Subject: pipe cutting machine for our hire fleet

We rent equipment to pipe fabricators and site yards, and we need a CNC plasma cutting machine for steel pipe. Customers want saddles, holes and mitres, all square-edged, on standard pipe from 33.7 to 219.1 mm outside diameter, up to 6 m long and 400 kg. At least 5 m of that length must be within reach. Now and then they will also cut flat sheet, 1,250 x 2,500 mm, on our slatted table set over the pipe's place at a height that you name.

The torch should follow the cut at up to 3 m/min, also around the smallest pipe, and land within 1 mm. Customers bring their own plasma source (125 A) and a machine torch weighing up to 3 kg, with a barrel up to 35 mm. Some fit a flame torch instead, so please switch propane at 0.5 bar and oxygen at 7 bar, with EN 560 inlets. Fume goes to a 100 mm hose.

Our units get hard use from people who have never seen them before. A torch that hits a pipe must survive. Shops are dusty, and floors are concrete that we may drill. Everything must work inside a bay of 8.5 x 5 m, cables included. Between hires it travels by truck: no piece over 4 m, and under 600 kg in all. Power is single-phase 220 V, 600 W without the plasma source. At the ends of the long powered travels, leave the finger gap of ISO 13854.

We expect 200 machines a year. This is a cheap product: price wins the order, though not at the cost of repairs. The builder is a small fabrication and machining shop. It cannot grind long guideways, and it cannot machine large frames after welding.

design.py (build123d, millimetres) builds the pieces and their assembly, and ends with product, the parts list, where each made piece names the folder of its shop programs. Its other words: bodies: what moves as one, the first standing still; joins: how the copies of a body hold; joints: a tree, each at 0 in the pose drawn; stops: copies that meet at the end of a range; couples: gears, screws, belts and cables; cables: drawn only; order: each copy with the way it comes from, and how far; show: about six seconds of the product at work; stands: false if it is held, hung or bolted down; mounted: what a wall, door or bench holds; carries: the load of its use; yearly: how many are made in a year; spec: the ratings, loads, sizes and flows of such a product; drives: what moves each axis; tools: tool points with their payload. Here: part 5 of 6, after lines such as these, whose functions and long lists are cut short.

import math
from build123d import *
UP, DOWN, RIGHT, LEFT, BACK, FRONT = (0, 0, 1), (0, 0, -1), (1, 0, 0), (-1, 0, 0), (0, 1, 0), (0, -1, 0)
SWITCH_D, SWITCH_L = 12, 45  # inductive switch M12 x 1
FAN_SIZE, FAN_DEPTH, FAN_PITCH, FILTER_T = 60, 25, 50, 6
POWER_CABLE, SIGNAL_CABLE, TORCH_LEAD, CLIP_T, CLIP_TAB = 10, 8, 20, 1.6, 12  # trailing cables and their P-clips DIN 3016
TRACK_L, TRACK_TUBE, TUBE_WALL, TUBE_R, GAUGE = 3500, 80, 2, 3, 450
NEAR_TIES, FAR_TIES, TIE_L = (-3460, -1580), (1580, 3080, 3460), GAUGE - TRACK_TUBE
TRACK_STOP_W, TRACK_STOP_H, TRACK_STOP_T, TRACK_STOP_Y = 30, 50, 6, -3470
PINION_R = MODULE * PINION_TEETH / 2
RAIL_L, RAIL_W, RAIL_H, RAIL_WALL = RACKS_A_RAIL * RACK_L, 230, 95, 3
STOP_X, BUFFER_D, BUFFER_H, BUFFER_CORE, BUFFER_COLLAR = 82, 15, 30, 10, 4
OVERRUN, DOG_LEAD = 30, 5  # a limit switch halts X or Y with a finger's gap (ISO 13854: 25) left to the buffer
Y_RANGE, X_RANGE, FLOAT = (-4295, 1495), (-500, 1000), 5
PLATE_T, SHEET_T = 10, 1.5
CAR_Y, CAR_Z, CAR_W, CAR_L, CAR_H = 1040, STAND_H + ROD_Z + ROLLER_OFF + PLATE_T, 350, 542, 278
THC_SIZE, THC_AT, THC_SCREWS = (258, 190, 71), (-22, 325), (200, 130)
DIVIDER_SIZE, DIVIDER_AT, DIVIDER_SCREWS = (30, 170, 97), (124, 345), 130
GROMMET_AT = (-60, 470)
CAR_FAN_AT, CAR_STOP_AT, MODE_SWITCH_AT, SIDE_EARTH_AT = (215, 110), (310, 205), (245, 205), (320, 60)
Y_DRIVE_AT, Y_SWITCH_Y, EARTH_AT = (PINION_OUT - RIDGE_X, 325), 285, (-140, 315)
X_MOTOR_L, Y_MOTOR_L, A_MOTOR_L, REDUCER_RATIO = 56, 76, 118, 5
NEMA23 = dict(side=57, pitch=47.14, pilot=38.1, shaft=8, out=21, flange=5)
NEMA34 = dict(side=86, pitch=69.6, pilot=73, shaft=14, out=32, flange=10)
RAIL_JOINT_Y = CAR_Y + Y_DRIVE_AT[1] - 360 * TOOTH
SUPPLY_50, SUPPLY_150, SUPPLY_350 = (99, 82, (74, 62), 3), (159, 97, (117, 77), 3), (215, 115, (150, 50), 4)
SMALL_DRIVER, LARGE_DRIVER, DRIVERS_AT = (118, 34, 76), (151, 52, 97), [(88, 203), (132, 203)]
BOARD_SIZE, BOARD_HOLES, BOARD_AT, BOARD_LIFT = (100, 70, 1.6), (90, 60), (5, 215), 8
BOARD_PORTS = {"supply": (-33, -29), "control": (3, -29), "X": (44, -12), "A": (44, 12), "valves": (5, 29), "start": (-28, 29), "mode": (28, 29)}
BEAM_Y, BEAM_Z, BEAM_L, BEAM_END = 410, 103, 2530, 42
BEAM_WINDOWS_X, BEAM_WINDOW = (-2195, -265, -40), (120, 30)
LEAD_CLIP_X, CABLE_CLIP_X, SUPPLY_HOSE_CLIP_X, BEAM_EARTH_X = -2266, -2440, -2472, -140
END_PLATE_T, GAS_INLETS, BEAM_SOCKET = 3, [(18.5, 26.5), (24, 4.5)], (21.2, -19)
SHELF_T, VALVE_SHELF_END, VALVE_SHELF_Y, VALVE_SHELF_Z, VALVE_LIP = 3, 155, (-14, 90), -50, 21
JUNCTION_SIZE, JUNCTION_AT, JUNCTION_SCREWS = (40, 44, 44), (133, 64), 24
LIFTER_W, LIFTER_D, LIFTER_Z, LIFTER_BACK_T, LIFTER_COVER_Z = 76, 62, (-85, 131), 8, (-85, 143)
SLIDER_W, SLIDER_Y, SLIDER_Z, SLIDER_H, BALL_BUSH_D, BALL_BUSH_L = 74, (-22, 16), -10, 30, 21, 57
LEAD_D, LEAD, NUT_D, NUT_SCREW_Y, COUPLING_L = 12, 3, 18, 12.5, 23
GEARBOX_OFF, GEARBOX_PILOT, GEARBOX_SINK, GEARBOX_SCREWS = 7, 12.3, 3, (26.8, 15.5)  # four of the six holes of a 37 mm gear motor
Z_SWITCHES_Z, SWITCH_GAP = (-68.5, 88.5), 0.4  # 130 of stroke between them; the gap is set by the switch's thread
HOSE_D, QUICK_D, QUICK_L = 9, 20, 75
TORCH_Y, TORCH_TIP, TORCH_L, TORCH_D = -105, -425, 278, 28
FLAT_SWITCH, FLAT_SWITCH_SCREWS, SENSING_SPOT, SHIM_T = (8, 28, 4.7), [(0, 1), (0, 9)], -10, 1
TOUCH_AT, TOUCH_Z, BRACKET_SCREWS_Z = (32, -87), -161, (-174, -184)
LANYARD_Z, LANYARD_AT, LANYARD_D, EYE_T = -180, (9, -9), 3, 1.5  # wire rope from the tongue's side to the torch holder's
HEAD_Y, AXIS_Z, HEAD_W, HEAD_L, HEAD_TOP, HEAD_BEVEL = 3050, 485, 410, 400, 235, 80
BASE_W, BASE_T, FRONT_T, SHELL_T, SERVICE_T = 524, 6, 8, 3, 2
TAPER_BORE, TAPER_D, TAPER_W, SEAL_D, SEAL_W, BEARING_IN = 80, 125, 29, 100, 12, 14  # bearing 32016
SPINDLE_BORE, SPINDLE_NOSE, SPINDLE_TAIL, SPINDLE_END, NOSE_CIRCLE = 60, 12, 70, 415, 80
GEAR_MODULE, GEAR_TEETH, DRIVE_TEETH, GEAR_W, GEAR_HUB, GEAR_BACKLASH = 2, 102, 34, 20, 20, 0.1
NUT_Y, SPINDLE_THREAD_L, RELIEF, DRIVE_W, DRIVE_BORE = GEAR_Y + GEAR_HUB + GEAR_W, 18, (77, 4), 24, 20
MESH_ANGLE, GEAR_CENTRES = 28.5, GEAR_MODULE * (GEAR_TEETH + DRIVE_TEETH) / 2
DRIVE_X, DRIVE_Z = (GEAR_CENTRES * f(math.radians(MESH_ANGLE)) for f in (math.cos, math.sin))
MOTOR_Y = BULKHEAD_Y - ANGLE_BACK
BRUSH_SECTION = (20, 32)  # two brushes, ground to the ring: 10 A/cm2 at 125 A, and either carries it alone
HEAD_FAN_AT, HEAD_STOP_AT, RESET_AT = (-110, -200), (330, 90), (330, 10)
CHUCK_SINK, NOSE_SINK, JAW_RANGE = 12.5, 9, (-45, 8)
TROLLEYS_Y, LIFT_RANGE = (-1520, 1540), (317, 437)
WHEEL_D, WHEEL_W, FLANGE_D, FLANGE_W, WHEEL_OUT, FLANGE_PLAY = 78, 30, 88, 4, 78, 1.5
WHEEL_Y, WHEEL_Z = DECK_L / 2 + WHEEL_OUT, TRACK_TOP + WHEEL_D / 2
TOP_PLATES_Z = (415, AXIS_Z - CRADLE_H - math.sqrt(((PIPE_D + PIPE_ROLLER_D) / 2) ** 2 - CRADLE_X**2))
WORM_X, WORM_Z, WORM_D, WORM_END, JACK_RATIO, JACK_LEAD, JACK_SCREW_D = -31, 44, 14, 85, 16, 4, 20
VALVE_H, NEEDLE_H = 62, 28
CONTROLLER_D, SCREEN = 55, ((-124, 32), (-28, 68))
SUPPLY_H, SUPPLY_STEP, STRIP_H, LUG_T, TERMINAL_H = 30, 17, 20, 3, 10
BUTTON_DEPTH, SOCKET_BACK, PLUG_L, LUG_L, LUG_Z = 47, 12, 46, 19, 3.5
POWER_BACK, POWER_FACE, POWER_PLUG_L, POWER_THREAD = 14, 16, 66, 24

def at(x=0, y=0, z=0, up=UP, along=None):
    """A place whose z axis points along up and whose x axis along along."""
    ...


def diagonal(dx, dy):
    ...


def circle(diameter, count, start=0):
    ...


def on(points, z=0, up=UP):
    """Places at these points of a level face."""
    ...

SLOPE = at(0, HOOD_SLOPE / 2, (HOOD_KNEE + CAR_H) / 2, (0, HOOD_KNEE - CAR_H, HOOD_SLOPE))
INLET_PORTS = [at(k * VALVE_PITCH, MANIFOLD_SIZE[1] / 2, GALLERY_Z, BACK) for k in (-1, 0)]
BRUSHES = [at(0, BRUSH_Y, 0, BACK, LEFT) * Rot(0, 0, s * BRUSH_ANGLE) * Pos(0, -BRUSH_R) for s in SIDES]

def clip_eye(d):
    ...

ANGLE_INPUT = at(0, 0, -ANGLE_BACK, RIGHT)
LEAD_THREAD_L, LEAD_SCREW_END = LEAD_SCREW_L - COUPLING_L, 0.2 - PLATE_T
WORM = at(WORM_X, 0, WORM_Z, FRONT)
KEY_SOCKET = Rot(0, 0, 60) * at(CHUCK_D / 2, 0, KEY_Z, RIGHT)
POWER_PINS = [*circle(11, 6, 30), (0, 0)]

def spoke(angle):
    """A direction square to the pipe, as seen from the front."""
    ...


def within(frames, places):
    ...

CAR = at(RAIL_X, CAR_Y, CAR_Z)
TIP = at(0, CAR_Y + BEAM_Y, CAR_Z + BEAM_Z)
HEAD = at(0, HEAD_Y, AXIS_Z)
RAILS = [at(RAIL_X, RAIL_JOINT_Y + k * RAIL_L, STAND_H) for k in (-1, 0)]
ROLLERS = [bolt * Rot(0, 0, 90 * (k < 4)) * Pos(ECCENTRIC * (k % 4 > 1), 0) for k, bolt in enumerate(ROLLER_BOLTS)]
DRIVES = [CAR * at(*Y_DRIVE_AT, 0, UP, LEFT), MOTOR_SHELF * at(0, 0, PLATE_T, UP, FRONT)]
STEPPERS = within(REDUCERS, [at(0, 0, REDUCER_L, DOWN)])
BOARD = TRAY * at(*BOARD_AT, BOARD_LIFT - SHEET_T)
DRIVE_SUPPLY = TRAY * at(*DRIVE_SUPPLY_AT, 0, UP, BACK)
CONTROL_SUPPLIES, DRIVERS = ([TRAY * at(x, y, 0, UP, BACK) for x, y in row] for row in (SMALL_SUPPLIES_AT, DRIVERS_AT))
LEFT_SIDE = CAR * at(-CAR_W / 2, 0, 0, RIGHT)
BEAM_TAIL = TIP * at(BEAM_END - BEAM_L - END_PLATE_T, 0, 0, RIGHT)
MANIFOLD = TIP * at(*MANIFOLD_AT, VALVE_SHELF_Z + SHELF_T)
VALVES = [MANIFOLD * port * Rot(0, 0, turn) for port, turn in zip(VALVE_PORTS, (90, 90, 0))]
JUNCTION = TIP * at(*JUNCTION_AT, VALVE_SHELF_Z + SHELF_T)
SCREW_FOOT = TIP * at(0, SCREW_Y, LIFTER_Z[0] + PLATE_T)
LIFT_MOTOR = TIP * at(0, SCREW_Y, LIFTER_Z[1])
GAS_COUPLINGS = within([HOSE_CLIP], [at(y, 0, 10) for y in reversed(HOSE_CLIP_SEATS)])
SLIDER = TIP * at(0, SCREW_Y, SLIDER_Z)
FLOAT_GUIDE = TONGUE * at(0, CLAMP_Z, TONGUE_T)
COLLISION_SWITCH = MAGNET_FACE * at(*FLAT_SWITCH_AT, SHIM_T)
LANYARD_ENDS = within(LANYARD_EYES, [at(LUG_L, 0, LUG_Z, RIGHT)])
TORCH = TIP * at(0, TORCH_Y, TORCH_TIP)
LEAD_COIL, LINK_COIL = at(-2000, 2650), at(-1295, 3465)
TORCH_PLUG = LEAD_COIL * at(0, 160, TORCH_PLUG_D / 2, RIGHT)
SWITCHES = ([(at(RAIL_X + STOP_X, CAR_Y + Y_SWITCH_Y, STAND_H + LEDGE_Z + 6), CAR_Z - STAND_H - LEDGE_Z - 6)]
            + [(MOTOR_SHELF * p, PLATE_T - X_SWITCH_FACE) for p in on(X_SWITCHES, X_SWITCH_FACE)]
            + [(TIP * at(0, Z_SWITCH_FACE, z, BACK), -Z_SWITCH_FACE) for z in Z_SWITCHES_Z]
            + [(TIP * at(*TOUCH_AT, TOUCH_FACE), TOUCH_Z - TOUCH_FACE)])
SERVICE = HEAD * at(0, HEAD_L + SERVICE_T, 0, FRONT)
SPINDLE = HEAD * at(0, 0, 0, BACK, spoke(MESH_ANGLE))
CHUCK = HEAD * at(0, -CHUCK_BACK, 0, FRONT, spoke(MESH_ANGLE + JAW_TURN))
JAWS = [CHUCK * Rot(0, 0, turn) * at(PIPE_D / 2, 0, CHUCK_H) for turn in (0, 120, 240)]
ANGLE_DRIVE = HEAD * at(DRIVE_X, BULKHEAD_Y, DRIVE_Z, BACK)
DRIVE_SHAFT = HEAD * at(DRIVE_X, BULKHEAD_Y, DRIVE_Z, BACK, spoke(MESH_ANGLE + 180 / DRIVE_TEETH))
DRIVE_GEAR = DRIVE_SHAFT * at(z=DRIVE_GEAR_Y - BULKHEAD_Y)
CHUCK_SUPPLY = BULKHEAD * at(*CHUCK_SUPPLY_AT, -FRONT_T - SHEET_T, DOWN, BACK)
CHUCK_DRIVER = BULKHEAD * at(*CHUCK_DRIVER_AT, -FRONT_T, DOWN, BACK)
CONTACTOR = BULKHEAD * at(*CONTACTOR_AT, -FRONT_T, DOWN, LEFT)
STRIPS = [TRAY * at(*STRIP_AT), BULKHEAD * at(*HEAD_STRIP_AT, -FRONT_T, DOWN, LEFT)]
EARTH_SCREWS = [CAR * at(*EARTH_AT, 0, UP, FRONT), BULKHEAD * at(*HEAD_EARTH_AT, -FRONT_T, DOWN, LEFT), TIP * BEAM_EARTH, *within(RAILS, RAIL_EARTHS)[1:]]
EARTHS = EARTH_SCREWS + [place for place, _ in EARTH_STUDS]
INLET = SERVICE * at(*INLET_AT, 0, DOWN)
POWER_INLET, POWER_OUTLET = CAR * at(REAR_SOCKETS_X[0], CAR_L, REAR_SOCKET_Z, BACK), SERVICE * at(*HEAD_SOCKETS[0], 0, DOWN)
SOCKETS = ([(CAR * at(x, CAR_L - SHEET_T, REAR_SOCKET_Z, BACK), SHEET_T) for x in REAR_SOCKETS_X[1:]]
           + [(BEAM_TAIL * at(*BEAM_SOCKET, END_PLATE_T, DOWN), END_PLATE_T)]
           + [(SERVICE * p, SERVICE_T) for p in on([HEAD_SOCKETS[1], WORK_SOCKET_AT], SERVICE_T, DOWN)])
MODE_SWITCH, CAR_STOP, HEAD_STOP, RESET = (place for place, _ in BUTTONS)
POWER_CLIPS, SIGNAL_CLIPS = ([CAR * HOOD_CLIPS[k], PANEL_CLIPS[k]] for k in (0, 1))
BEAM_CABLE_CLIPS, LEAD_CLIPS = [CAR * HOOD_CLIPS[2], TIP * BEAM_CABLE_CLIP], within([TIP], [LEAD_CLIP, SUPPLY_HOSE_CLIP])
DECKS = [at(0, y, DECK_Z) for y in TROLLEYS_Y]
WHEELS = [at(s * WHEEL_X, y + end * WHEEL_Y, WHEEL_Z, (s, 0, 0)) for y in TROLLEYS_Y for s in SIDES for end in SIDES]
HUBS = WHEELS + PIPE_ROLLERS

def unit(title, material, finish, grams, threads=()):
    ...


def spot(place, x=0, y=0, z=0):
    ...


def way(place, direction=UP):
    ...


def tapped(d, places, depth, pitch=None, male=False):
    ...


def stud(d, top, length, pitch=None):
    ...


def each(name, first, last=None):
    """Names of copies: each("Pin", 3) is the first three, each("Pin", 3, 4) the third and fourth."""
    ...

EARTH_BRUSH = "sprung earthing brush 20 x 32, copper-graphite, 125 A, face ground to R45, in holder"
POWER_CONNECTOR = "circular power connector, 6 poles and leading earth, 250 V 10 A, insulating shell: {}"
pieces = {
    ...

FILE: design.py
    **{name: unit(POWER_CONNECTOR.format(kind), "pa6", "black plastic", 32, tapped(POWER_THREAD, [at(z=POWER_FACE)], 8, 1.5))
       for name, kind in (("Power coupler", "cable socket, touch-proof female"), ("Power plug", "cable plug, male"))},
    "Mains inlet": unit("IEC appliance inlet with switch and fuse, C14, 10 A, snap-in, 2 mm; fuse T5A", "pa6", "black plastic", 29),
    "Grommet": unit("rubber grommet for a 20 mm hole, 20 x 15, 1.5 mm panel", "rubber", "black rubber", 2),
    "Junction box": unit("junction box with terminals, 12 poles, brass inserts M4", "pa6", "grey plastic", 70,
                         tapped(4, on(diagonal(0, JUNCTION_SCREWS), 0, DOWN), 9)),
    "Brush holder": unit(EARTH_BRUSH, "bakelite", "brown plastic", 90),
    "Earth brush": unit(EARTH_BRUSH, "copper-graphite", "copper", 35),
}

# Threads that the machines cut in pieces which screw onto something finer than the coarse series
pieces["Spindle"]["threads"] = stud(TAPER_BORE, NUT_Y + SPINDLE_THREAD_L, SPINDLE_THREAD_L, 2)
pieces["Carriage floor"]["threads"] = tapped(SWITCH_D, [at(STOP_X, Y_SWITCH_Y)], PLATE_T, 1)
pieces["Lifter back"]["threads"] = tapped(SWITCH_D, [at(0, z, LIFTER_BACK_T) for z in Z_SWITCHES_Z], LIFTER_BACK_T, 1)
pieces["Switch bracket"]["threads"] = tapped(SWITCH_D, [at(*TOUCH_AT, TOUCH_Z)], SHELF_T, 1)


# ---------------------------------------------------------------- cables and hoses


def via(body, frame, *points):
    return [(body, Vector(spot(frame, *p))) for p in points]


def cable(d, finish, start, middle, end):
    """From a terminal over the middle points to a terminal; a terminal is a body and a place whose z axis points out of it."""
    stops = [(start[0], start[1].position), *middle, (end[0], end[1].position)]
    legs = [b - a for (_, a), (_, b) in zip(stops, stops[1:])]
    ways = [way(start[1]), *[(a + b).normalized() for a, b in zip(legs, legs[1:])], way(end[1], DOWN)]
    return {"d": d, "finish": finish, "through": [[body, [round(v, 2) for v in p], [round(v, 3) for v in w]] for (body, p), w in zip(stops, ways)]}


def wire(body, frame):
    """Lays cables within one body, by points in this frame."""
    return lambda d, finish, start, end, *points: cable(d, finish, (body, start), via(body, frame, *points), (body, end))


def clamped(body, clip, d):
    """Points that take a cable straight through a clip's eye."""
    return via(body, clip * clip_eye(d), (-20, 0, 1.5), (-6, 0, 0), (6, 0, 0), (20, 0, 1.5))


def link(d, out, near, far, clips):
    """A trailing cable from carriage to headstock: a slack loop lies between each plug and the clip that takes the pull."""
    return cable(d, BLACK, ("carriage", near),
                 via("carriage", CAR, (out - 100, 660, 190), (out - 60, 620, 135 - out), (out / 2 - 90, 562, 117 - out)) + clamped("carriage", clips[0], d)
                 + via("carriage", CAR, (-230, 580 + out, 60 - out), (-240 - out, 660 + 2 * out, -300), (-240 - out, 660, -780), (-260 - out, 500, d / 2 - CAR_Z))
                 + via("frame", at(z=d / 2), (-1330 - 3 * out, -500 - 3 * out), (-1480 - out, -700 - 4 * out), (-1620 - out, -500), (-1500 - out, 2200))
                 + [point for k in range(13) for point in via("frame", LINK_COIL * Rot(0, 0, -60 * k), (-115 - out, 0, d / 2 + 2 * k))]
                 + via("frame", at(z=d / 2), (-1330 - out, 3760), (-900, 3900 + out), (-480 - out, 3700))
                 + via("frame", HEAD, (-310 - out, 470, -410), (-245, 418, out - 295)) + clamped("frame", clips[1], d)[::-1]
                 + via("frame", HEAD, (out - 105, 430, out - 280), (out - 80, 485, -300), (1.5 * out - 115, 515, -322)), ("frame", far))


def supply_pole(place, size, k):
    return place * at(size[0] / 2 - 9, 9.5 * (k - 4), SUPPLY_STEP)


def driver_pole(place, size, x):
    return place * at(x, -5, size[2])


def strip_pole(strip, k, side):
    return STRIPS[strip] * at(10 * k - 35, 1.5 * side, STRIP_H)


def socket_pin(k, x=0, y=0):
    return SOCKETS[k - 1][0] * at(x, y, -SOCKET_BACK, DOWN)


def plug_tail(k):
    return SOCKETS[k - 1][0] * at(z=PLUG_L)


def switch_tail(k):
    return SWITCHES[k - 1][0] * at(z=SWITCH_L)


def power_pin(socket, k):
    return socket * at(*POWER_PINS[k - 1], -POWER_BACK, DOWN)


def button_pole(button, side=0, contact=0):
    return button * at(4 * side, 4 * contact, -BUTTON_DEPTH, DOWN)


def earth_lug(k):
    return EARTHS[k - 1] * at(LUG_L, 0, LUG_Z, RIGHT)


def control_port(x, y):
    return CAR * SLOPE * at(x, y, -CONTROLLER_D, DOWN)


def height_port(x):
    return CAR * at(x, THC_AT[1] + THC_SIZE[1] / 2, CAR_H + 35, BACK)


def board_port(name):
    return BOARD * at(*BOARD_PORTS[name], BOARD_SIZE[2] + TERMINAL_H)


def junction_port(x, y):
    return JUNCTION * at(x, y, JUNCTION_SIZE[2])


in_head, in_car, on_beam = wire("frame", HEAD), wire("carriage", CAR), wire("beam", TIP)
BLACK, GREY, WHITE, LIVE, NEUTRAL, EARTH, PLUS = (f"{c} rubber" for c in ("black", "grey", "#d8d4c8", "brown", "#3a78c0", "green", "#c05a48"))
FUEL, OXYGEN = PLUS, NEUTRAL
MAINS_CORES, DC_CORES = ((1, LIVE), (2, NEUTRAL)), ((0, PLUS), (1, BLACK))
WINDOW_OUT, WINDOW_IN, WINDOW_GAS = BEAM_WINDOWS_X
LINK_CORES = list(enumerate((LIVE, NEUTRAL, LIVE, NEUTRAL, PLUS, NEUTRAL), 1))
COIL_A1, COIL_A2, HOLD_IN, HOLD_OUT, STOP_REPORT = within([CONTACTOR], on([(20, 33), (-20, 33), (5, 28), (5, -28), (15, -28)], 55))
CAR_SUPPLIES = [(DRIVE_SUPPLY, SUPPLY_150, 2, -140, 190, 0), (CONTROL_SUPPLIES[0], SUPPLY_50, 0, -55, 130, 10), (CONTROL_SUPPLIES[1], SUPPLY_50, 2, 30, 128, 20)]

# Rail                Source                              Feeds
# 220 V, 5 A          inlet with switch and fuse          contactor, headstock fan; over the power link control supply 1
# 220 V switched      contactor, 12 A                     chuck supply; over the power link the drive supply and control supply 2
# 48 V, 7.3 A         chuck supply                        chuck driver (7.2 A) and A motor (6 A)
# 24 V drive, 6.5 A   drive supply                        two stepper drivers (4.2 A), Y and X motor (2.8 A a phase); relay board and gas valves
# 24 V logic, 2.2 A   control supply 1                    controller, carriage fan, Y and X switches, stop input
# 24 V lifter, 2.2 A  control supply 2                    height controller and its bridge (2.5 A): Z motor; Z, touch-down and collision switches
# Poles 1 to 6 of both terminal strips and of the power link: L, N, switched L, switched N, stop loop L, stop loop N; pin 7 is the leading earth.
# Whatever is live when the link is unplugged is female: the headstock's outlet and the cable's carriage end.
# Each stop button opens both ends of the contactor's coil, so no single short in the link bridges it. Reset pulls it in; its third pole holds it.
# A stop takes the power from all four drives and from the relay board, so the arc goes out and the gas valves shut.
# The contactor's auxiliary contact opens the controller's stop input: the program halts and its outputs drop until Start is pressed again.
# The mode switch feeds either the arc relay or the gas relays and valves, never both.
# Signal link (socket 1 to 5, 5 pins): step, direction and common of A; the stop input's pair.
# Beam cable (2 to 4, 14 pins, screened): Z motor, four switches, valves, and the beam's earth.
# Socket 3 (2 pins) starts the plasma source, which is left out; that lead and the divider's are tied along torch lead and beam cable.
# The cutting current returns from the pipe through chuck, spindle, slip ring and two brushes to the work socket.
# The headstock's fan blows inward through its filter, so air leaves by the vents and fume stays out.
# A cable of several cores is drawn as one sheath to the first of its terminals, and a stack of earth lugs as one lug
cables = [
    *[in_head(2.5, core, INLET * at(16 * k - 24, 0, -24, DOWN), strip_pole(1, k, -1), (10 * k - 35, 330, -275)) for k, core in MAINS_CORES],
    in_head(2.5, EARTH, INLET * at(0, 14, -24, DOWN), earth_lug(2), (-38, 285, -316)),
    in_head(2.5, EARTH, earth_lug(2), power_pin(POWER_OUTLET, 7), (-42, 290, -328), (-125, 350, -340)),
    in_head(2.5, EARTH, earth_lug(2), earth_lug(10), (-42, 285, -345), (-70, 325, -368), (-170, 362, -366)),
    in_head(2.5, EARTH, earth_lug(2), earth_lug(11), (-38, 280, -350), (-45, 330, -375), (-30, 380, -368)),
    in_head(2.5, EARTH, earth_lug(2), supply_pole(CHUCK_SUPPLY, SUPPLY_350, 3), (-46, 280, -300), (-60, 298, -240), (-108, 300, -175)),
    *[in_head(2.5, core, strip_pole(1, k, 1), CONTACTOR * at(10 * k - 25, 28, 55), (10 * k - 15, 335, -225 + 4 * k), (45 + 10 * k, 342, -208 + 4 * k))
      for k, core in MAINS_CORES],
    *[in_head(2.5, core, CONTACTOR * at(10 * k - 25, -28, 55), strip_pole(1, k + 2, -1), (35 + 10 * k, 325 + 4 * k, -274 - 4 * k),
              (10 * k - 5, 315, -272 - 4 * k))
      for k, core in MAINS_CORES],
    *[in_head(2.5, core, strip_pole(1, k + 2, 1), supply_pole(CHUCK_SUPPLY, SUPPLY_350, k), (10 * k - 25, 305 + 4 * k, -230),
              (-140 + 9.5 * k, 305 + 4 * k, -170))
      for k, core in MAINS_CORES],
    *[in_head(2, core, strip_pole(1, k, 0), SERVICE * at(HEAD_FAN_AT[0] + 16 * k - 24, HEAD_FAN_AT[1], SERVICE_T + FAN_DEPTH), (16 * k - 110, 322 + 4 * k, -235))
      for k, core in MAINS_CORES],
    *[in_head(2.5, core, strip_pole(1, k, -1), power_pin(POWER_OUTLET, k), (30 - 10 * k, 340, -290), (-110, 366 - 3 * k, -305))
      for k, core in LINK_CORES],
    in_head(2, PLUS, strip_pole(1, 5, 1), button_pole(HEAD_STOP, 1, 1), (-25, 345, -205), (-120, 350, -160), (-130, 350, -40), (-128, 338, 76)),
    in_head(2, PLUS, button_pole(HEAD_STOP, -1, 1), button_pole(RESET, -1), (-135, 326, 74), (-135, 326, 30)),
    in_head(2, PLUS, button_pole(RESET, -1), HOLD_IN, (-132, 330, -20), (-124, 335, -145), (-30, 362, -170), (62, 350, -200)),
    in_head(2, PLUS, button_pole(RESET, 1), COIL_A1, (-136, 340, -20), (-128, 342, -148), (-30, 367, -175), (50, 354, -194)),
    in_head(2, PLUS, HOLD_OUT, COIL_A1, (70, 346, -260), (57, 346, -216)),
    in_head(2, NEUTRAL, COIL_A2, button_pole(HEAD_STOP, 1, -1), (88, 356, -195), (-30, 372, -182), (-122, 358, -145), (-124, 358, -40), (-122, 345, 62)),
    in_head(2, NEUTRAL, button_pole(HEAD_STOP, -1, -1), strip_pole(1, 6, 1), (-122, 320, 62), (-124, 318, -40), (-120, 324, -150), (5, 338, -210)),
    in_head(4, GREY, STOP_REPORT, socket_pin(5, 3), (55, 345, -290), (10, 352, -342), (-75, 358, -342)),
    in_head(5, GREY, socket_pin(5, -3), driver_pole(CHUCK_DRIVER, LARGE_DRIVER, -22), (-80, 350, -354), (30, 362, -354), (125, 384, -305)),
    *[in_head(2.8, core, supply_pole(CHUCK_SUPPLY, SUPPLY_350, 7 - 2 * k), driver_pole(CHUCK_DRIVER, LARGE_DRIVER, 8 + 6 * k),
              (-60, 365, -148 + 5 * k), (20, 385, -165 + 5 * k), (125, 382, -222 + 6 * k)) for k, core in DC_CORES],
    in_head(7, BLACK, driver_pole(CHUCK_DRIVER, LARGE_DRIVER, 30), HEAD * at(285, MOTOR_Y, DRIVE_Z - NEMA34["side"] / 2, DOWN),
            (165, 384, -185), (186, 360, -135), (188, 320, -60), (188, 250, 0), (190, 195, 10), (225, 160, 9), (262, 146, -2)),
    *[in_head(8, BLACK, HEAD * brush * at(-BRUSH_SECTION[0] / 2 - 4, -15, 25, LEFT), socket_pin(6, 0, pin), *points)
      for brush, pin, points in zip(BRUSHES, (-4.2, 4.2), ([(105, 352, -54)], [(30, 348, -106), (100, 345, -98), (122, 358, -72)]))],
    wire("frame", at())(4.5, EARTH, earth_lug(12), earth_lug(6), (-212, 3490, 116), (-250, 3560, 50), (-450, 3620, 2.3), (-900, 3800, 2.3),
                        (-1050, 3810, 10), (-1102, 3780, 120), (-1100, 3745, 600)),
    wire("frame", RAILS[1])(4.5, EARTH, earth_lug(5), earth_lug(4), (-RAIL_W / 2 - 4, 0, -44)),
    link(POWER_CABLE, 0, POWER_INLET * at(z=POWER_PLUG_L), POWER_OUTLET * at(z=POWER_PLUG_L), POWER_CLIPS),
    link(SIGNAL_CABLE, 30, plug_tail(1), plug_tail(5), SIGNAL_CLIPS),

    *[in_car(2.5, core, power_pin(POWER_INLET, k), strip_pole(0, k, 1), (3 * k - 135, 470, 225), (3 * k - 123, 370, 225),
             (3 * k - 125, 285, 150), (10 * k - 140, 245, 90)) for k, core in LINK_CORES],
    in_car(2.5, EARTH, power_pin(POWER_INLET, 7), earth_lug(1), (-140, 470, 235), (-150, 375, 225), (-148, 320, 120), (-142, 278, 30)),
    in_car(2.5, EARTH, earth_lug(1), earth_lug(7), (-138, 276, 30), (-143, 320, 120), (-145, 375, 221), (-135, 470, 200), (-116, 520, 170)),
    in_car(2.5, EARTH, earth_lug(1), earth_lug(8), (-148, 277, 15), (-162, 277, 48)),
    in_car(2.5, EARTH, earth_lug(1), earth_lug(9), (-115, 272, 10), (0, 271, 10), (120, 271, 12), (160, 277, 48)),
    in_car(2.5, EARTH, earth_lug(1), socket_pin(2, 0, 5), (-134, 276, 30), (-90, 300, 150), (55, 375, 220), (78, 480, 206)),
    *[in_car(2, core, strip_pole(0, k, 1), button_pole(CAR_STOP, side, contact), (10 * k - 140, 250, 130), (2 * k - 104, 300 + 4 * side, 196 + 4 * contact))
      for k, core, side, contact in ((1, PLUS, -1, 1), (5, PLUS, 1, 1), (2, NEUTRAL, -1, -1), (6, NEUTRAL, 1, -1))],
    *[in_car(2.5, core, strip_pole(0, k + switched, -1), supply_pole(place, size, 8 - k), (10 * k - 140, 212, 70 + 4 * k + lift),
             (x + 9.5 * k, y, 70 + 4 * k + lift)) for place, size, switched, x, y, lift in CAR_SUPPLIES for k, core in MAINS_CORES],
    *[in_car(2.5, EARTH, earth_lug(1), supply_pole(place, size, 5), (-140, 275, 28), (-136, 246, 62 + lift), (x + 20, y + 6, 64 + lift))
      for place, size, _, x, y, lift in CAR_SUPPLIES],
    *[in_car(2.5, core, supply_pole(DRIVE_SUPPLY, SUPPLY_150, 1 + n + 2 * k), driver_pole(place, SMALL_DRIVER, 8 + 6 * k),
             (-60, 190 + 6 * k, 112 + 8 * n), (70 + 44 * n, 211 + 6 * k, 120 + 8 * n)) for n, place in enumerate(DRIVERS) for k, core in DC_CORES],
    in_car(6, BLACK, driver_pole(DRIVERS[0], SMALL_DRIVER, 30), STEPPERS[0] * at(-NEMA23["side"] / 2, 0, 8 - Y_MOTOR_L, LEFT), (75, 265, 145),
           (20, 320, 132)),
    in_car(6, BLACK, driver_pole(DRIVERS[1], SMALL_DRIVER, 30), STEPPERS[1] * at(NEMA23["side"] / 2, 0, 8 - X_MOTOR_L, RIGHT), (115, 270, 175),
           (15, 385, 207)),
    *[in_car(2, core, supply_pole(CONTROL_SUPPLIES[0], SUPPLY_50, 1 + 2 * k), control_port(20 - 6 * k, -60)) for k, core in DC_CORES],
    *[in_car(1.6, core, supply_pole(CONTROL_SUPPLIES[0], SUPPLY_50, 2 + 2 * k),
             LEFT_SIDE * at(CAR_FAN_AT[0] - 5 * k, CAR_FAN_AT[1] + 8, SHEET_T + FAN_DEPTH),
             (-20, 150 - 5 * k, 112), (-110, 208 - 5 * k, 120)) for k, core in DC_CORES],
    *[in_car(2, core, supply_pole(DRIVE_SUPPLY, SUPPLY_150, 1 + 2 * k) * at(4), board_port("supply") * at(3.5 * k - 1.75),
             (-52 - 8 * k, 183, 66 + 10 * k)) for k, core in DC_CORES],
    in_car(6, GREY, control_port(5, 10), board_port("control"), (8, 178, 100)),
    in_car(5, GREY, control_port(90, 10), driver_pole(DRIVERS[0], SMALL_DRIVER, -22)),
    in_car(5, GREY, board_port("X"), driver_pole(DRIVERS[1], SMALL_DRIVER, -12), (58, 196, 125), (110, 193, 140)),
    in_car(5, GREY, board_port("A"), socket_pin(1, 3), (35, 255, 160), (-60, 380, 215), (-82, 480, 212)),
    in_car(4, GREY, socket_pin(1, -3), control_port(-95, 70), (-90, 480, 214), (-88, 370, 228), (-90, 235, 182)),
    in_car(4, GREY, button_pole(MODE_SWITCH), board_port("mode"), (-70, 250, 170), (25, 248, 100)),
    in_car(5, GREY, board_port("valves"), socket_pin(2, -3), (15, 275, 150), (65, 375, 228), (82, 480, 214)),
    in_car(4, GREY, board_port("start"), socket_pin(3), (-15, 270, 170), (100, 370, 240), (127, 480, 216)),
    in_car(4, BLACK, switch_tail(1), control_port(60, 70), (85, 275, 110), (65, 225, 165)),
    *[in_car(4, BLACK, switch_tail(k), control_port(side * 40, 70), (side * 58, 450, 200), (side * 48, 380, 245), (side * 42, 235, 190))
      for k, side in ((2, 1), (3, -1))],
    *[in_car(4, GREY, start, height_port(x), *points, *[(GROMMET_AT[0] + dx, GROMMET_AT[1] + dy, CAR_H + dz) for dz in (-12, 10)])
      for (dx, dy), x, start, points in zip(circle(9, 4, 135), (-85, -70, -50),
                                            (supply_pole(CONTROL_SUPPLIES[1], SUPPLY_50, 2), control_port(-80, 70), socket_pin(2, 3)),
                                            ([(70, 160, 110), (-20, 240, 150), (-75, 400, 232), (-72, 465, 238)],
                                             [(-75, 240, 190), (-65, 380, 255), (-63, 445, 250)],
                                             [(70, 490, 235), (-30, 468, 242)]))],
    in_car(4, GREY, CAR * at(DIVIDER_AT[0], DIVIDER_AT[1] + DIVIDER_SIZE[1] / 2, CAR_H + 35, BACK), height_port(70), (97, 455, CAR_H + 35)),
    cable(SIGNAL_CABLE, GREY, ("carriage", plug_tail(2)),
          via("carriage", CAR, (65, 650, 180), (10, 620, 80), (-80, 558, 48)) + clamped("carriage", BEAM_CABLE_CLIPS[0], SIGNAL_CABLE)
          + via("carriage", CAR, (-260, 570, 0), (-400, 740, -700), (-600, 900, 4 - CAR_Z))
          + via("beam", at(), (-2150, 2300, 30), (-2420, 1800, 250), (-2530, 1550, 700)) + via("beam", TIP, (-2515, 50, -45))
          + clamped("beam", BEAM_CABLE_CLIPS[1], SIGNAL_CABLE)[::-1]
          + via("beam", TIP, (-2375, 78, 0), (-2420, 112, 6), (-2530, 100, 4), (-2575, 55, -12)), ("beam", plug_tail(4))),

    on_beam(7, GREY, socket_pin(4), JUNCTION * at(0, JUNCTION_SIZE[1] / 2, 25, BACK), (WINDOW_OUT - 150, 22, -22), (WINDOW_GAS - 130, 22, -22),
            (WINDOW_GAS - 35, 38, -8), (WINDOW_GAS + 10, 100, -10), (45, 160, -22), (120, 140, -22)),
    on_beam(2.5, EARTH, earth_lug(3), JUNCTION * at(-12, JUNCTION_SIZE[1] / 2, 36, BACK), (-90, 70, -20), (-20, 150, -5), (100, 135, -8)),
    on_beam(HOSE_D, FUEL, BEAM_TAIL * at(*GAS_INLETS[0], 27), MANIFOLD * INLET_PORTS[0] * at(z=25), (WINDOW_OUT - 120, 15, 22), (WINDOW_GAS - 90, 15, 22),
            (WINDOW_GAS - 5, 19, 8), (WINDOW_GAS + 32, 42, 3), (25, 105, -15), (62, 105, -32)),
    on_beam(HOSE_D, OXYGEN, BEAM_TAIL * at(*GAS_INLETS[1], 27), MANIFOLD * INLET_PORTS[1] * at(z=25), (WINDOW_OUT - 120, 27, 20),
            (WINDOW_GAS - 120, 27, 20),
            (WINDOW_GAS - 40, 27, 7), (WINDOW_GAS + 5, 45, 3), (25, 128, -15), (88, 122, -32)),
    *[on_beam(HOSE_D, colour, valve * at(z=VALVE_H + NEEDLE_H + 20), coupling * at(z=20), *loop)
      for valve, coupling, colour, loop in zip(VALVES, GAS_COUPLINGS, (FUEL, OXYGEN, OXYGEN), (
          [(82, 12, 185), (140, 20, 245), (216, 40, 264), (266, 62, 238), (232, 78, 190), (140, 84, 132)],
          [(116, 12, 155), (168, 20, 218), (226, 34, 238), (258, 46, 203), (226, 54, 150), (150, 56, 117)],
          [(145, 10, 145), (190, 8, 192), (234, 10, 214), (256, 18, 180), (220, 26, 132), (150, 28, 113)]))],
    *[on_beam(3.5, WHITE, valve * at(36, 0, VALVE_H - 24, RIGHT), junction_port(x, y), point)
      for valve, x, y, point in zip(VALVES, (-12, -2, 12), (8, -6, -10), ((96, 76, 28), (114, 64, 24), (178, 42, 26)))],
    on_beam(4, BLACK, switch_tail(4), JUNCTION * at(12, JUNCTION_SIZE[1] / 2, 10, BACK), (15, 85, -62), (75, 112, -60), (135, 112, -45)),
    on_beam(4, BLACK, switch_tail(5), junction_port(4, 14), (30, 78, 80), (120, 80, 52)),
    on_beam(7, WHITE, JUNCTION * at(JUNCTION_SIZE[0] / 2, -8, 34, RIGHT), LIFT_MOTOR * at(0, 17.25 - GEARBOX_OFF, 35, BACK),
            (240, 50, -22), (305, 40, -50), (318, 5, -28), (230, 20, 35), (130, 42, 95), (70, 42, 138), (15, 26, 162)),
    cable(5, WHITE, ("beam", JUNCTION * at(JUNCTION_SIZE[0] / 2, 8, 20, RIGHT)),
          via("beam", TIP, (245, 66, -36), (318, 30, -66), (270, -15, -88)) + via("slider", TIP, (70, -84, -84)), ("slider", switch_tail(6))),
    cable(3, WHITE, ("beam", JUNCTION * at(JUNCTION_SIZE[0] / 2, 8, 25, RIGHT)),
          via("beam", TIP, (245, 66, -31), (318, 30, -61), (270, -15, -83)) + via("slider", TIP, (70, -79, -79), (10, -76, -110)),
          ("torch", COLLISION_SWITCH * at(0, FLAT_SWITCH[1] / 2, FLAT_SWITCH[2] / 2, BACK))),
    # The torch's lanyard hangs slack until the holder is knocked off its magnets
    cable(LANYARD_D, "zinc steel", ("slider", LANYARD_ENDS[0]), via("slider", TIP, (-28, -74, -235)), ("torch", LANYARD_ENDS[1])),
    # The torch's 10 m lead: the coil on the floor pays out as the carriage travels, and the clamp on the beam keeps its pull off the torch
    cable(TORCH_LEAD, BLACK, ("torch", TORCH * at(z=TORCH_L)),
          via("beam", TIP, (48, -102, 40), (28, -90, 130), (-48, -45, 160), (-140, 50, 105), (WINDOW_IN + 90, 72, 22), (WINDOW_IN + 28, 40, 0),
              (WINDOW_IN - 35, 22, 0), (WINDOW_IN - 150, 21, 0), (WINDOW_OUT + 150, 21, 0), (WINDOW_OUT + 35, 22, 0), (WINDOW_OUT - 12, 35, 0))
          + clamped("beam", LEAD_CLIPS[0], TORCH_LEAD)
          + via("beam", TIP, (LEAD_CLIP_X - 60, 85, -25), (LEAD_CLIP_X - 62, 120, -130), (LEAD_CLIP_X - 50, 160, -600), (LEAD_CLIP_X - 75, 580, 10 - CAR_Z - BEAM_Z))
          + [point for k in range(19) for point in via("frame", LEAD_COIL * Rot(0, 0, -60 * k), (9 * k - 360, 0, 10))],
          ("frame", TORCH_PLUG * at(up=DOWN))),
]


# ---------------------------------------------------------------- bodies and joints


def one(*names, k=1):
    return [f"{name}-{k}" for name in names]


def slide(name, on_body, moves, place, axis, travel, **more):
    return {"name": name, "type": "slide", "on": on_body, "moves": moves, "at": spot(place), "axis": list(axis), "range": list(travel), **more}


def hinge(name, on_body, place, moves=None):
    return {"name": name, "type": "hinge", "on": on_body, "moves": moves or name, "at": spot(place), "axis": way(place)}


def geared(follows, drive, ratio, *between, **more):
    return {"follows": follows, "drive": drive, "ratio": ratio, "between": list(between), **more}


def rolling(follows, drive, *between):
    return {"follows": follows, "drive": drive, "between": list(between), "friction": True}


def two(name, k):
    return each(name, 2 * k - 1, 2 * k)


TORCH_PARTS = one("Torch", "Torch head", "Torch cup", "Torch nozzle")
HOSE_ENDS = ["Fuel coupling-1", *each("Oxygen coupling", 2)]
HUB_NAMES = each("Wheel", 8) + each("Pipe roller", 4)
HUB_CARRIERS = ["trolley 1"] * 4 + ["trolley 2"] * 4 + ["lift 1"] * 2 + ["lift 2"] * 2
bodies = {
    "frame": [],
    "carriage": [
        *one("Carriage floor", "Saddle", "Motor shelf", "Y motor", "X motor", "Tray", "Drive supply", "Terminal strip", "Relay board",
             "Earth screw", "Hood", "Left side", "Right side", "Controller", "Screen", "Keypad", "Height controller", "Height controller keys",
             "Voltage divider", "Grommet", "Carriage fan", "Stop button", "Mode switch", "Power inlet", "Power coupler", "Power cable clamp"),
        *[copy for name, count in (
            ("Saddle brace", 2), ("Shelf pillar", 2), ("Chassis screw", 16), ("Roller bush", 4), ("Eccentric bush", 4), ("Guide roller inner", 8),
            ("Roller washer", 4), ("Roller spacer", 4), ("Roller bolt", 4), ("Eccentric bolt", 4), ("Roller nut", 8), ("Scraper", 4),
            ("Scraper screw", 4), ("Motor plate", 2), ("Motor plate screw", 8), ("Reducer", 2), ("Reducer screw", 8), ("Motor screw", 8),
            ("Inductive switch", 3), ("Switch nut", 3), ("Tray standoff", 4), ("Tray screw", 10), ("Clinch nut", 14), ("Control supply", 2),
            ("Supply screw", 6), ("Stepper driver", 2), ("Board standoff", 4), ("Board screw", 4), ("Side screw", 14), ("Hood screw", 10),
            ("Fan screw", 2), ("Button ring", 2), ("Socket", 3), ("Socket nut", 3), ("Plug", 2), ("Earth stud", 3), ("Earth nut", 3))
          for copy in each(name, count)],
        *each("Clinch nut", 29, 31), "Socket nut-7", *each("Cable clamp", 4)[::2], *each("Cable clamp screw", 6)[::2],
        *[copy for k in (1, 7, 8, 9) for copy in one("Earth lock washer", "Earth lug", k=k)]],
    "beam": [
        *one("Cross beam", "Beam rack", "Beam end plate", "Valve shelf", "Gas manifold", "Screw plug", "Junction box", "Lifter back", "Lifter foot",
             "Lifter head", "Screw bearing outer", "Bearing retainer", "Z motor", "Lifter cover", "Hose clip", "Fuel inlet", "Oxygen inlet", "Fuel coupling"),
        *one("Socket", "Socket nut", "Cable clamp", k=4), *one("Plug", "Earth lock washer", "Earth lug", "Earth screw", k=3), "Cable clamp screw-6",
        *each("Rack screw", 43, 51), *each("Stop pin", 3, 4), *each("Buffer", 3, 4), *each("Inductive switch", 4, 5), *each("Switch nut", 4, 5),
        *[copy for name, count in (
            ("Beam rod", 2), ("Beam dog", 2), ("Beam end screw", 6), ("Hose tail", 2), ("Valve nipple", 3), ("Solenoid valve", 3), ("Solenoid coil", 3),
            ("Solenoid union", 3), ("Needle valve", 3), ("Needle union", 3), ("Oxygen coupling", 2), ("Hose clip screw", 2), ("Shelf screw", 4),
            ("Lifter nut", 4), ("Lifter bolt", 4), ("Lifter screw", 4), ("Lifter rod", 2), ("Retainer screw", 2), ("Z motor screw", 4), ("Cover screw", 4),
            ("Window grommet", 3), ("Gas inlet nut", 2), ("Hose ferrule", 10), ("Lead clamp", 2), ("Lead clamp screw", 2)) for copy in each(name, count)]],
    "slider": [*one("Slider", "Lead nut", "Tongue", "Float rail", "Switch bracket", "Lanyard eye", "Lanyard screw"),
               *one("Inductive switch", "Switch nut", k=6), *each("Tongue screw", 4),
               *each("Float rail screw", 2), *[copy for name in ("Ball bush", "Lead nut screw", "Float pin", "Bracket screw") for copy in each(name, 2)]],
    "torch": [*one("Float block", "Magnet plate", "Switch shim", "Collision switch", "Torch holder", "Torch liner", "Torch cap"), *TORCH_PARTS,
              *one("Lanyard eye", "Lanyard screw", k=2),
              *each("Magnet plate screw", 4), *each("Ball pin", 3),
              *[copy for name in ("Magnet", "Magnet screw", "Collision switch screw", "Clamp screw") for copy in each(name, 2)]],

    "Z screw": [*one("Z motor shaft", "Lead screw", "Coupling", "Screw bearing inner", "Journal washer", "Journal screw"), *each("Coupling set screw", 2)],
    "spindle": [*one("Spindle", "Spindle key", "Spindle gear", "Lock nut", "Slip ring", "Dust seal", "Chuck backplate", "Chuck"), *each("Bearing cone", 2),
                *each("Nose screw", 6), *each("Chuck screw", 3)],
    "A pinion": one("Angle reducer output", "Drive gear", "Drive key", "Gear washer", "Gear screw"),
    "A rotor": one("A rotor", "Angle reducer input"),
    "chuck key": one("Chuck key"),
    "pipe": one("Pipe"),
}
Y_TRAVEL, X_TRAVEL = ((low - OVERRUN, high + OVERRUN) for low, high in (Y_RANGE, X_RANGE))
Z_TRAVEL = (LIFTER_Z[0] + PLATE_T - SLIDER_Z, LIFTER_Z[0] + PLATE_T + LEAD_THREAD_L - SLIDER_Z - SLIDER_H - 4)
TROLLEY_GAP = TROLLEYS_Y[1] - TROLLEYS_Y[0] - 2 * WHEEL_Y - FLANGE_D
TROLLEY_TRAVEL = [(TRACK_STOP_Y + WHEEL_Y + WHEEL_D / 2 - TROLLEYS_Y[0], TROLLEY_GAP), (-TROLLEY_GAP, HEAD_Y - WHEEL_Y - FLANGE_D / 2 - TROLLEYS_Y[1])]
joints = [
    slide("Y", "frame", "carriage", CAR, BACK, Y_TRAVEL),
    slide("X", "carriage", "beam", TIP, RIGHT, X_TRAVEL),
    slide("Z", "beam", "slider", SLIDER, UP, Z_TRAVEL, after={"X": -300}),  # the whole stroke is free beside the pipe
    slide("float", "slider", "torch", FLOAT_GUIDE, UP, (0, FLOAT), holds_by="load"),
    hinge("A", "frame", SPINDLE, "spindle"),
    hinge("A pinion", "frame", DRIVE_SHAFT),
    hinge("A rotor", "frame", ANGLE_DRIVE * ANGLE_INPUT),
    hinge("Z screw", "beam", SCREW_FOOT),
    slide("chuck key", "frame", "chuck key", CHUCK * KEY_SOCKET, way(CHUCK * KEY_SOCKET), (0, 80), loose=True),
    slide("pipe", "spindle", "pipe", CHUCK, FRONT, (0, 60), comes_out=True),
]
stops = [{"joint": joint, "at": end, "between": list(pair)} for joint, travel, pairs in (
    ("Y", Y_TRAVEL, [("Hood-1", "Buffer-1"), ("Hood-1", "Buffer-2")]),  # the floor plate's edge backs the hood's skirt
    ("X", X_TRAVEL, [("Buffer-3", "Right side-1"), ("Buffer-4", "Left side-1")]),
    ("Z", Z_TRAVEL, [("Slider-1", "Lifter foot-1"), ("Lead nut-1", "Coupling-1")]),
    ("float", (0, FLOAT), [("Float block-1", "Float pin-1"), ("Float block-1", "Float pin-2")]),
    ("trolley 1", TROLLEY_TRAVEL[0], [("Wheel-1", "Track stop-1"), ("Wheel-2", "Wheel-5")]),
    ("trolley 2", TROLLEY_TRAVEL[1], [("Wheel-5", "Wheel-2"), ("Wheel-6", "Headstock front-1")])) for end, pair in zip(travel, pairs)]
couples = [
    geared("Z screw", "Z", -360 / LEAD, "Lead screw-1", "Lead nut-1", unit=True),
    geared("A pinion", "A", -GEAR_TEETH / DRIVE_TEETH, "Drive gear-1", "Spindle gear-1"),
    geared("A rotor", "A pinion", REDUCER_RATIO, "Angle reducer input-1", "Angle reducer output-1", unit=True),
    *[rolling(f"guide roller {k}", "YX"[k > 4], f"Guide roller-{k}", rod)
      for pair, rod in enumerate(("Rail rod-3", "Rail rod-4", "Beam rod-1", "Beam rod-2")) for k in (2 * pair + 1, 2 * pair + 2)],
    *[rolling(f"wheel {k}", HUB_CARRIERS[k - 1], f"Wheel-{k}", rail)
      for pair, rail in enumerate(each("Track rail", 2) + each("Short track rail", 2)) for k in (2 * pair + 1, 2 * pair + 2)],
]
for k, axis in enumerate("YX", 1):
    bodies[f"{axis} pinion"] = one("Reducer output", "Pinion", "Pinion key", "Pinion set screw", k=k)
    bodies[f"{axis} rotor"] = [f"{axis} rotor-1", f"Reducer input-{k}"]
    joints += [hinge(f"{axis} {part}", "carriage", DRIVES[k - 1]) for part in ("pinion", "rotor")]
    couples += [geared(f"{axis} pinion", axis, math.degrees(1 / PINION_R), f"Pinion-{k}", ("Rack-10", "Beam rack-1")[k - 1]),
                geared(f"{axis} rotor", f"{axis} pinion", REDUCER_RATIO, f"Reducer input-{k}", f"Reducer output-{k}", unit=True)]
for k, place in enumerate(ROLLERS, 1):
    bodies[f"guide roller {k}"] = one("Guide roller", k=k)
    joints.append(hinge(f"guide roller {k}", "carriage", place))
# The jaws grip 24 to 130 from outside and 96 to 262 from inside. The scroll moves and holds all three together; each slides alone
for k, place in enumerate(JAWS, 1):
    bodies[f"jaw {k}"] = one("Chuck jaw", k=k)
    joints.append(slide(f"jaw {k}", "spindle", f"jaw {k}", place, way(place, RIGHT), JAW_RANGE, after={"pipe": 60},
                        holds_by=[f"Chuck jaw-{k}", "Chuck-1"]))
# A lift has its whole stroke anywhere along the track, over a tie too, once it is clear of the pipe
for k, (deck, height, to_tie) in enumerate(zip(DECKS, TOP_PLATES_Z, (NEAR_TIES[1] - TROLLEYS_Y[0], TRACK_TUBE / 2 - TROLLEYS_Y[1])), 1):
    trolley, lift = f"trolley {k}", f"lift {k}"
    bodies[trolley] = [*one("Deck", "Deck doubler", "Jack", "Jack guide", "Jack nipple", k=k), *each("Wheel ear", 8 * k - 7, 8 * k), *two("Post sleeve", k),
                       *two("Sleeve flange", k), *each("Sleeve screw", 8 * k - 7, 8 * k), *each("Jack bolt", 4 * k - 3, 4 * k)]
    bodies[lift] = [*one("Top plate", "Jack spindle", k=k), *two("Guide post", k), *two("Post screw", k), *each("Top plate screw", 3 * k - 2, 3 * k),
                    *two("Cradle base", k), *each("Cradle ear", 4 * k - 3, 4 * k), *each("Cradle screw", 4 * k - 3, 4 * k)]
    bodies[f"jack wheel {k}"], bodies[f"jack worm {k}"] = one("Jack wheel", k=k), one("Jack worm", k=k)
    joints += [slide(trolley, "frame", trolley, deck, BACK, TROLLEY_TRAVEL[k - 1], lifts_off=True),
               slide(lift, trolley, lift, deck, UP, [z - height for z in LIFT_RANGE], holds_by=one("Jack spindle", "Jack", k=k), after={trolley: to_tie}),
               hinge(f"jack wheel {k}", trolley, deck), hinge(f"jack worm {k}", trolley, deck * WORM)]
    stops += [{"joint": lift, "at": z - height, "between": one("Jack spindle", part, k=k)} for z, part in zip(LIFT_RANGE, ("Jack guide", "Jack"))]
    couples += [geared(f"jack wheel {k}", lift, -360 / JACK_LEAD, *one("Jack wheel", "Jack spindle", k=k), unit=True),
                geared(f"jack worm {k}", f"jack wheel {k}", JACK_RATIO, *one("Jack worm", "Jack wheel", k=k), unit=True)]
bodies["jack worm 2"] += one("Handwheel shaft", "Handwheel set screw", "Handwheel", "Handwheel pin")
for k, (place, name, carrier) in enumerate(zip(HUBS, HUB_NAMES, HUB_CARRIERS), 1):
    body = name.lower().replace("-", " ")
    bodies[body] = [name, f"Bore circlip-{k}", *two("Wheel bearing outer", k)]
    bodies[carrier] += [*one("Axle", "Axle circlip", k=k), *two("Wheel bearing inner", k), *two("Axle spacer", k)]
    joints.append(hinge(body, carrier, place))


def joined(how, firsts, seconds):
    return [[a, b, how] for a in firsts for b in seconds]


def paired(how, firsts, seconds):
    return [[a, b, how] for a, b in zip(firsts, seconds)]


joins = [
    *joined("weld", [*each("Track tie", 2), "Near joint tie-1"], each("Track beam", 2)),
    *joined("weld", [*each("Track tie", 3, 5), "Far joint tie-1"], each("Track beam", 3, 4)),
    ["Splice bar-1", "Near joint tie-1", "weld"],
    *[join for k, tie in enumerate([*each("Track tie", 2), "Far joint tie-1", "Track tie-5"], 1) for join in joined("weld", two("Anchor lug", k), [tie])],
    *paired("weld", each("Post sleeve", 4), each("Sleeve flange", 4)),
    *joined("weld", each("Stand foot", 2), ["Foot runner-2"]),
    *joined("weld", each("Stand foot", 3, 4), ["Foot runner-4"]),
    *paired("weld", each("Track rail", 2) + each("Short track rail", 2), each("Track beam", 4)),
    *paired("weld", each("Track stop", 2), each("Track rail", 2)),
    *paired("weld", each("Headstock pad", 2), each("Track beam", 3, 4)),
    *[join for k in (1, 2, 3, 4) for join in joined("weld", each("Stand post", 3 * k - 2, 3 * k), one("Foot runner", "Top runner", k=k))
      + joined("weld", two("Cradle ear", k), one("Cradle base", k=k))],
    *[join for k in (1, 2) for join in joined("weld", each("Stand tie", 6 * k - 5, 6 * k - 3), two("Foot runner", k))
      + joined("weld", each("Stand tie", 6 * k - 2, 6 * k), two("Top runner", k))
      + joined("weld", each("Wheel ear", 8 * k - 7, 8 * k) + one("Deck doubler", k=k), one("Deck", k=k))
      + joined("crimp", two("Rail rod", k), one("Rail", k=k))],
    *joined("weld", one("Headstock front", "Headstock shell"), one("Headstock base")),
    ["Headstock shell-1", "Headstock front-1", "weld"],
    *joined("press", each("Rail dowel", 2), ["Rail-2"]),
    *joined("crimp", each("Beam rod", 2), ["Cross beam-1"]),  # the lips of both extrusions are rolled down on their rods
    *joined("press", each("Clinch nut", 6) + each("Board standoff", 4), ["Tray-1"]),
    *joined("press", each("Clinch nut", 7, 14) + each("Clinch nut", 29, 31), ["Hood-1"]),
    *joined("press", each("Clinch nut", 15, 24), ["Headstock shell-1"]),
    *joined("press", each("Clinch nut", 25, 28), ["Brush bracket-1"]),
    *joined("press", each("Clinch nut", 32, 36), ["Service panel-1"]),
    *paired("press", each("Earth stud", 6), one("Hood", "Left side", "Right side", "Headstock shell", "Service panel", "Headstock shell")),
    *paired("crimp", each("Hose ferrule", 10), one("Fuel inlet", "Oxygen inlet") + each("Hose tail", 2) + each("Needle valve", 3) + HOSE_ENDS),
    *joined("snap", HOSE_ENDS, ["Hose clip-1"]),
    ["Screw bearing outer-1", "Lifter foot-1", "press"],
    ["Screw bearing inner-1", "Lead screw-1", "press"],
    *joined("glue", each("Ball bush", 2), ["Slider-1"]),  # retaining compound
    ["Bearing housing-1", "Headstock front-1", "glue"],  # retaining compound
    *joined("magnet", ["Torch holder-1"], each("Magnet", 2)),
    *joined("press", each("Ball pin", 3), ["Magnet plate-1"]),
    *joined("press", each("Float pin", 2), ["Tongue-1"]),
    *joined("press", each("Bearing cup", 2) + each("Shaft seal", 2), ["Bearing housing-1"]),
    *joined("press", one("Bearing cone", "Slip ring", "Dust seal"), ["Spindle-1"]),
    ["Handwheel pin-1", "Handwheel shaft-1", "press"],
    *joined("clamp", ["Torch liner-1"], one("Torch cap", "Torch")),
    *paired("snap", each("Axle circlip", 12), each("Axle", 12)),
    ["Mains inlet-1", "Service panel-1", "snap"],
]


# ---------------------------------------------------------------- order of assembly


def put(copies, side=UP, travel=60):
    return {"put": [copies] if isinstance(copies, str) else list(copies), "from": list(side), "travel": travel}


def group(name, first, *steps):
    return {"group": name, "steps": [{"put": [first] if isinstance(first, str) else first}, *steps]}


def earth_steps(k):
    fastener = f"Earth screw-{k}" if k <= len(EARTH_SCREWS) else f"Earth nut-{k - len(EARTH_SCREWS)}"
    return [put(copy, way(EARTHS[k - 1])) for copy in (*one("Earth lock washer", "Earth lug", k=k), fastener)]


def buffer_steps(*numbers):
    return [put(one("Stop pin", "Buffer", k=k), UP, 100) for k in numbers]


def rail_steps(k):
    return group(f"rail {k}", f"Rail-{k}", put(two("Rail rod", k) + each("Rail nut", 6 * k - 5, 6 * k), FRONT, RAIL_L + 10),
                 *[put(rack) for rack in each("Rack", 7 * k - 6, 7 * k)], put(each("Rack screw", 21 * k - 20, 21 * k) + [f"Rail dog-{k}"]),
                 *[put(each("Rail dowel", 2), FRONT)] * (k == 2))


def roller_steps(k, side, far_side):
    return [put(two("Roller bush", k) + two("Roller spacer", k), side),
            *[put(one("Guide roller", "Guide roller inner", k=n), side) for n in range(4 * k - 3, 4 * k + 1)],
            put(two("Roller washer", k) + two("Eccentric bush", k), side), put(two("Roller bolt", k) + two("Eccentric bolt", k), side),
            put(each("Roller nut", 4 * k - 3, 4 * k), far_side)]


def drive_steps(k, axis):
    four = (4 * k - 3, 4 * k)
    return [group(f"{axis} drive", one("Reducer", "Reducer output", "Reducer input", k=k), put(f"Motor plate-{k}", DOWN),
                  put(each("Reducer screw", *four), DOWN), put(f"Pinion key-{k}", way(DRIVES[k - 1], RIGHT)), put(f"Pinion-{k}", DOWN),
                  put(f"Pinion set screw-{k}", way(DRIVES[k - 1], BACK)), put(one(f"{axis} motor", f"{axis} rotor")),
                  put(each("Motor screw", *four), UP, 100)),
            put(f"@{axis} drive", UP, 250), put(each("Motor plate screw", *four), UP, 250)]


def hub_steps(k):
    outward, inward = way(HUBS[k - 1]), way(HUBS[k - 1], DOWN)
    head, tip = (outward, inward) if k <= len(WHEELS) else (inward, outward)
    return [group(f"hub {k}", HUB_NAMES[k - 1], *[put(one("Wheel bearing outer", "Wheel bearing inner", k=n), outward) for n in (2 * k - 1, 2 * k)],
                  put([f"Bore circlip-{k}", f"Axle spacer-{2 * k}"], outward), put(f"Axle spacer-{2 * k - 1}", inward)),
            put(f"@hub {k}", UP, 110), put(f"Axle-{k}", head), put(f"Axle circlip-{k}", tip, 20)]


def trolley_steps(k):
    cradles = [step for n in (2 * k - 1, 2 * k) for step in (
        group(f"cradle {n}", f"Cradle base-{n}", put(two("Cradle ear", n)), *hub_steps(len(WHEELS) + n)), put(f"@cradle {n}"))]
    sleeves = [step for n in (2 * k - 1, 2 * k) for step in (group(f"sleeve {n}", f"Post sleeve-{n}", put(f"Sleeve flange-{n}", DOWN)), put(f"@sleeve {n}"))]
    handwheel = [group("handwheel", "Handwheel shaft-1", put("Handwheel-1", FRONT), put("Handwheel pin-1", LEFT, 100)),
                 put("@handwheel", FRONT, 120), put("Handwheel set screw-1", RIGHT)]
    return [group(f"trolley {k}", f"Deck-{k}", put(each("Wheel ear", 8 * k - 7, 8 * k) + one("Deck doubler", k=k), DOWN, 100),
                  *[step for n in range(4 * k - 3, 4 * k + 1) for step in hub_steps(n)],
                  *sleeves, put(each("Sleeve screw", 8 * k - 7, 8 * k), UP, 130),
                  put(one("Jack", "Jack guide", "Jack nipple", "Jack worm", "Jack wheel", "Jack spindle", k=k), UP, 150),
                  put(each("Jack bolt", 4 * k - 3, 4 * k), UP, 100), put(two("Guide post", k), UP, 200), put(f"Top plate-{k}"),
                  put(each("Top plate screw", 3 * k - 2, 3 * k) + two("Post screw", k)), *cradles,
                  put(each("Cradle screw", 4 * k - 3, 4 * k), DOWN, 30), *handwheel * (k == 2)),
            put(f"@trolley {k}", UP, 100)]


# Set screws, stop pins and the screws of drives, spindle and lifter go in with thread locker; gas threads with a sealant fit for oxygen
SLOPE_OUT, SLOPE_IN = way(SLOPE), way(SLOPE, DOWN)
order = [
    {"put": each("Track beam", 2)}, group("joint tie", "Near joint tie-1", put("Splice bar-1", RIGHT, TIE_L)), put("@joint tie", UP, 100),
    put(each("Track tie", 2), UP, 100), put(each("Track rail", 2) + each("Anchor lug", 4), UP, 100), put(each("Track stop", 2)),
    group("far ladder", each("Track beam", 3, 4), put([*each("Track tie", 3, 5), "Far joint tie-1"], UP, 100),
          put(each("Short track rail", 2) + each("Headstock pad", 2) + each("Anchor lug", 5, 8), UP, 100)),
    put("@far ladder", UP, 150), put(each("Splice washer", 2), BACK, 100), put(each("Splice bolt", 2), BACK, 120),

    # The spindle and its bearings are put together on the bench press, each ring pressed by its own face
    group("spindle", "Spindle-1", put("Bearing cone-1", BACK, SPINDLE_END)),
    group("cartridge", "Bearing housing-1", put("Bearing cup-1", FRONT), put("Bearing cup-2", BACK), put("@spindle", FRONT, SPINDLE_END + 10),
          put("Shaft seal-1", FRONT), put("Bearing cone-2", BACK, 200),
          {"put": ["Spindle key-1"], "path": [[9 * v for v in spoke(MESH_ANGLE)], [0, 200, 0]]}, put("Shaft seal-2", BACK, 200)),
    group("shell", "Headstock shell-1", put(each("Clinch nut", 15, 20), FRONT), put([*each("Clinch nut", 21, 24), "Earth stud-4"], LEFT),
          put("Earth stud-6", RIGHT)),
    group("headstock", "Headstock base-1", put("Headstock front-1"), put("@shell", BACK, HEAD_L + 10)),
    put("@headstock"), *earth_steps(10), *earth_steps(12),
    put(each("Foot washer", 4) + each("Levelling screw", 4)), put(each("Foot bolt", 4)),
    put("@cartridge", BACK, HEAD_L + 20), put(each("Bulkhead pillar", 6), BACK, HEAD_L + 10), put(each("Front screw", 6), FRONT),
    group("bulkhead", "Bulkhead-1", put(one("Angle reducer", "Angle reducer output", "Angle reducer input"), FRONT),
          put(each("Angle reducer screw", 4), BACK), put("Drive key-1", way(DRIVE_GEAR, RIGHT)),
          put([*one("Chuck driver", "Contactor"), "Terminal strip-2"], BACK), *earth_steps(2),
          put(each("Switchgear screw", 6), BACK, 120)),
    put("@bulkhead", BACK, HEAD_L), put(each("Bulkhead screw", 6), BACK, 200),
    group("chuck supply", "Chuck supply-1", put("Supply plate-1", FRONT), put(each("Chuck supply screw", 4), FRONT)),
    *[put(copy, BACK, 200) for copy in ("@chuck supply", each("Supply plate screw", 2), "Spindle gear-1", "Lock nut-1", "Slip ring-1", "Drive gear-1",
                                        "Gear washer-1", "Gear screw-1")],
    put("Chuck backplate-1", FRONT), put(each("Nose screw", 6), FRONT), put(["Chuck-1", *each("Chuck jaw", 3)], FRONT),
    put(each("Chuck screw", 3), BACK, HEAD_L + 70),
    group("bracket", "Brush bracket-1", put(each("Clinch nut", 25, 28), FRONT)),
    *[put(copy, BACK, 200) for copy in ("@bracket", "Dust tray-1", each("Brush screw", 5, 6), one("Brush holder", "Earth brush"),
                                        one("Brush holder", "Earth brush", k=2), each("Brush screw", 4), "Dust seal-1")],
    put(one("A motor", "A rotor"), RIGHT), put(each("A motor screw", 4), RIGHT, 150), put("Motor box-1", RIGHT, 150),
    put(each("Motor box screw", 4), RIGHT, 150),
    put(["Stop button-2", "Reset button-1"], LEFT), put(each("Button ring", 3, 4), RIGHT, 50),
    group("service panel", "Service panel-1", put([*each("Clinch nut", 32, 36), "Headstock fan-1", "Work socket-1", "Socket-5"], FRONT),
          put([*one("Fan filter", "Duct spigot", "Power outlet", "Mains inlet"), *each("Socket nut", 5, 6), "Earth stud-5"], BACK),
          put("Socket nut-8", FRONT), put(each("Filter screw", 2) + each("Duct screw", 3), BACK), *earth_steps(11)),
    put("@service panel", BACK), put([*each("Service screw", 6), *one("Power cable clamp", "Cable clamp", k=2)], BACK),
    put(["Cable clamp screw-2", "Cable clamp screw-4"], BACK), put(["Power plug-1", "Plug-4"], BACK),
    *trolley_steps(1), *trolley_steps(2),

    put(each("Foot runner", 4)), put(each("Stand tie", 3) + each("Stand tie", 7, 9) + each("Stand foot", 4)), put(each("Stand post", 12)), put(each("Top runner", 4)),
    put(each("Stand tie", 4, 6) + each("Stand tie", 10, 12)),
    rail_steps(1), put("@rail 1"), rail_steps(2), {"put": ["@rail 2"], "path": [[0, 25, 0], [0, 0, 120]]},
    put(each("Rail washer", 12), DOWN), put(each("Rail bolt", 12), DOWN), *earth_steps(4), *earth_steps(5), *earth_steps(6),
    group("chassis", "Carriage floor-1", put("Saddle-1"), put(each("Saddle brace", 2), FRONT), put(each("Chassis screw", 8), DOWN),
          put(each("Chassis screw", 11, 14), BACK), *roller_steps(1, DOWN, UP), *roller_steps(2, BACK, FRONT),
          put(each("Shelf pillar", 2)), put(each("Chassis screw", 9, 10) + each("Scraper", 4), DOWN), put(each("Scraper screw", 4), DOWN),
          put([*each("Tray standoff", 4), "Inductive switch-1"]), put("Switch nut-1"), *earth_steps(1)),
    put("@chassis", BACK, RAIL_JOINT_Y + RAIL_L - CAR_Y + 10), *buffer_steps(1, 2),
    put("Rail end cap-1", FRONT), put(each("End cap screw", 2), FRONT), put("Rail end cap-2", BACK), put(each("End cap screw", 3, 4), BACK),
    group("beam", "Cross beam-1", put(each("Beam rod", 2) + each("Lifter nut", 4), RIGHT, BEAM_L + 10), put("Beam rack-1"),
          put(each("Rack screw", 43, 51) + each("Beam dog", 2))),
    put("@beam", RIGHT, BEAM_L), put("Motor shelf-1", UP, 120), put(each("Chassis screw", 15, 16) + each("Inductive switch", 2, 3), UP, 120),
    put(each("Switch nut", 2, 3), UP, 120), *drive_steps(1, "Y"), *drive_steps(2, "X"),
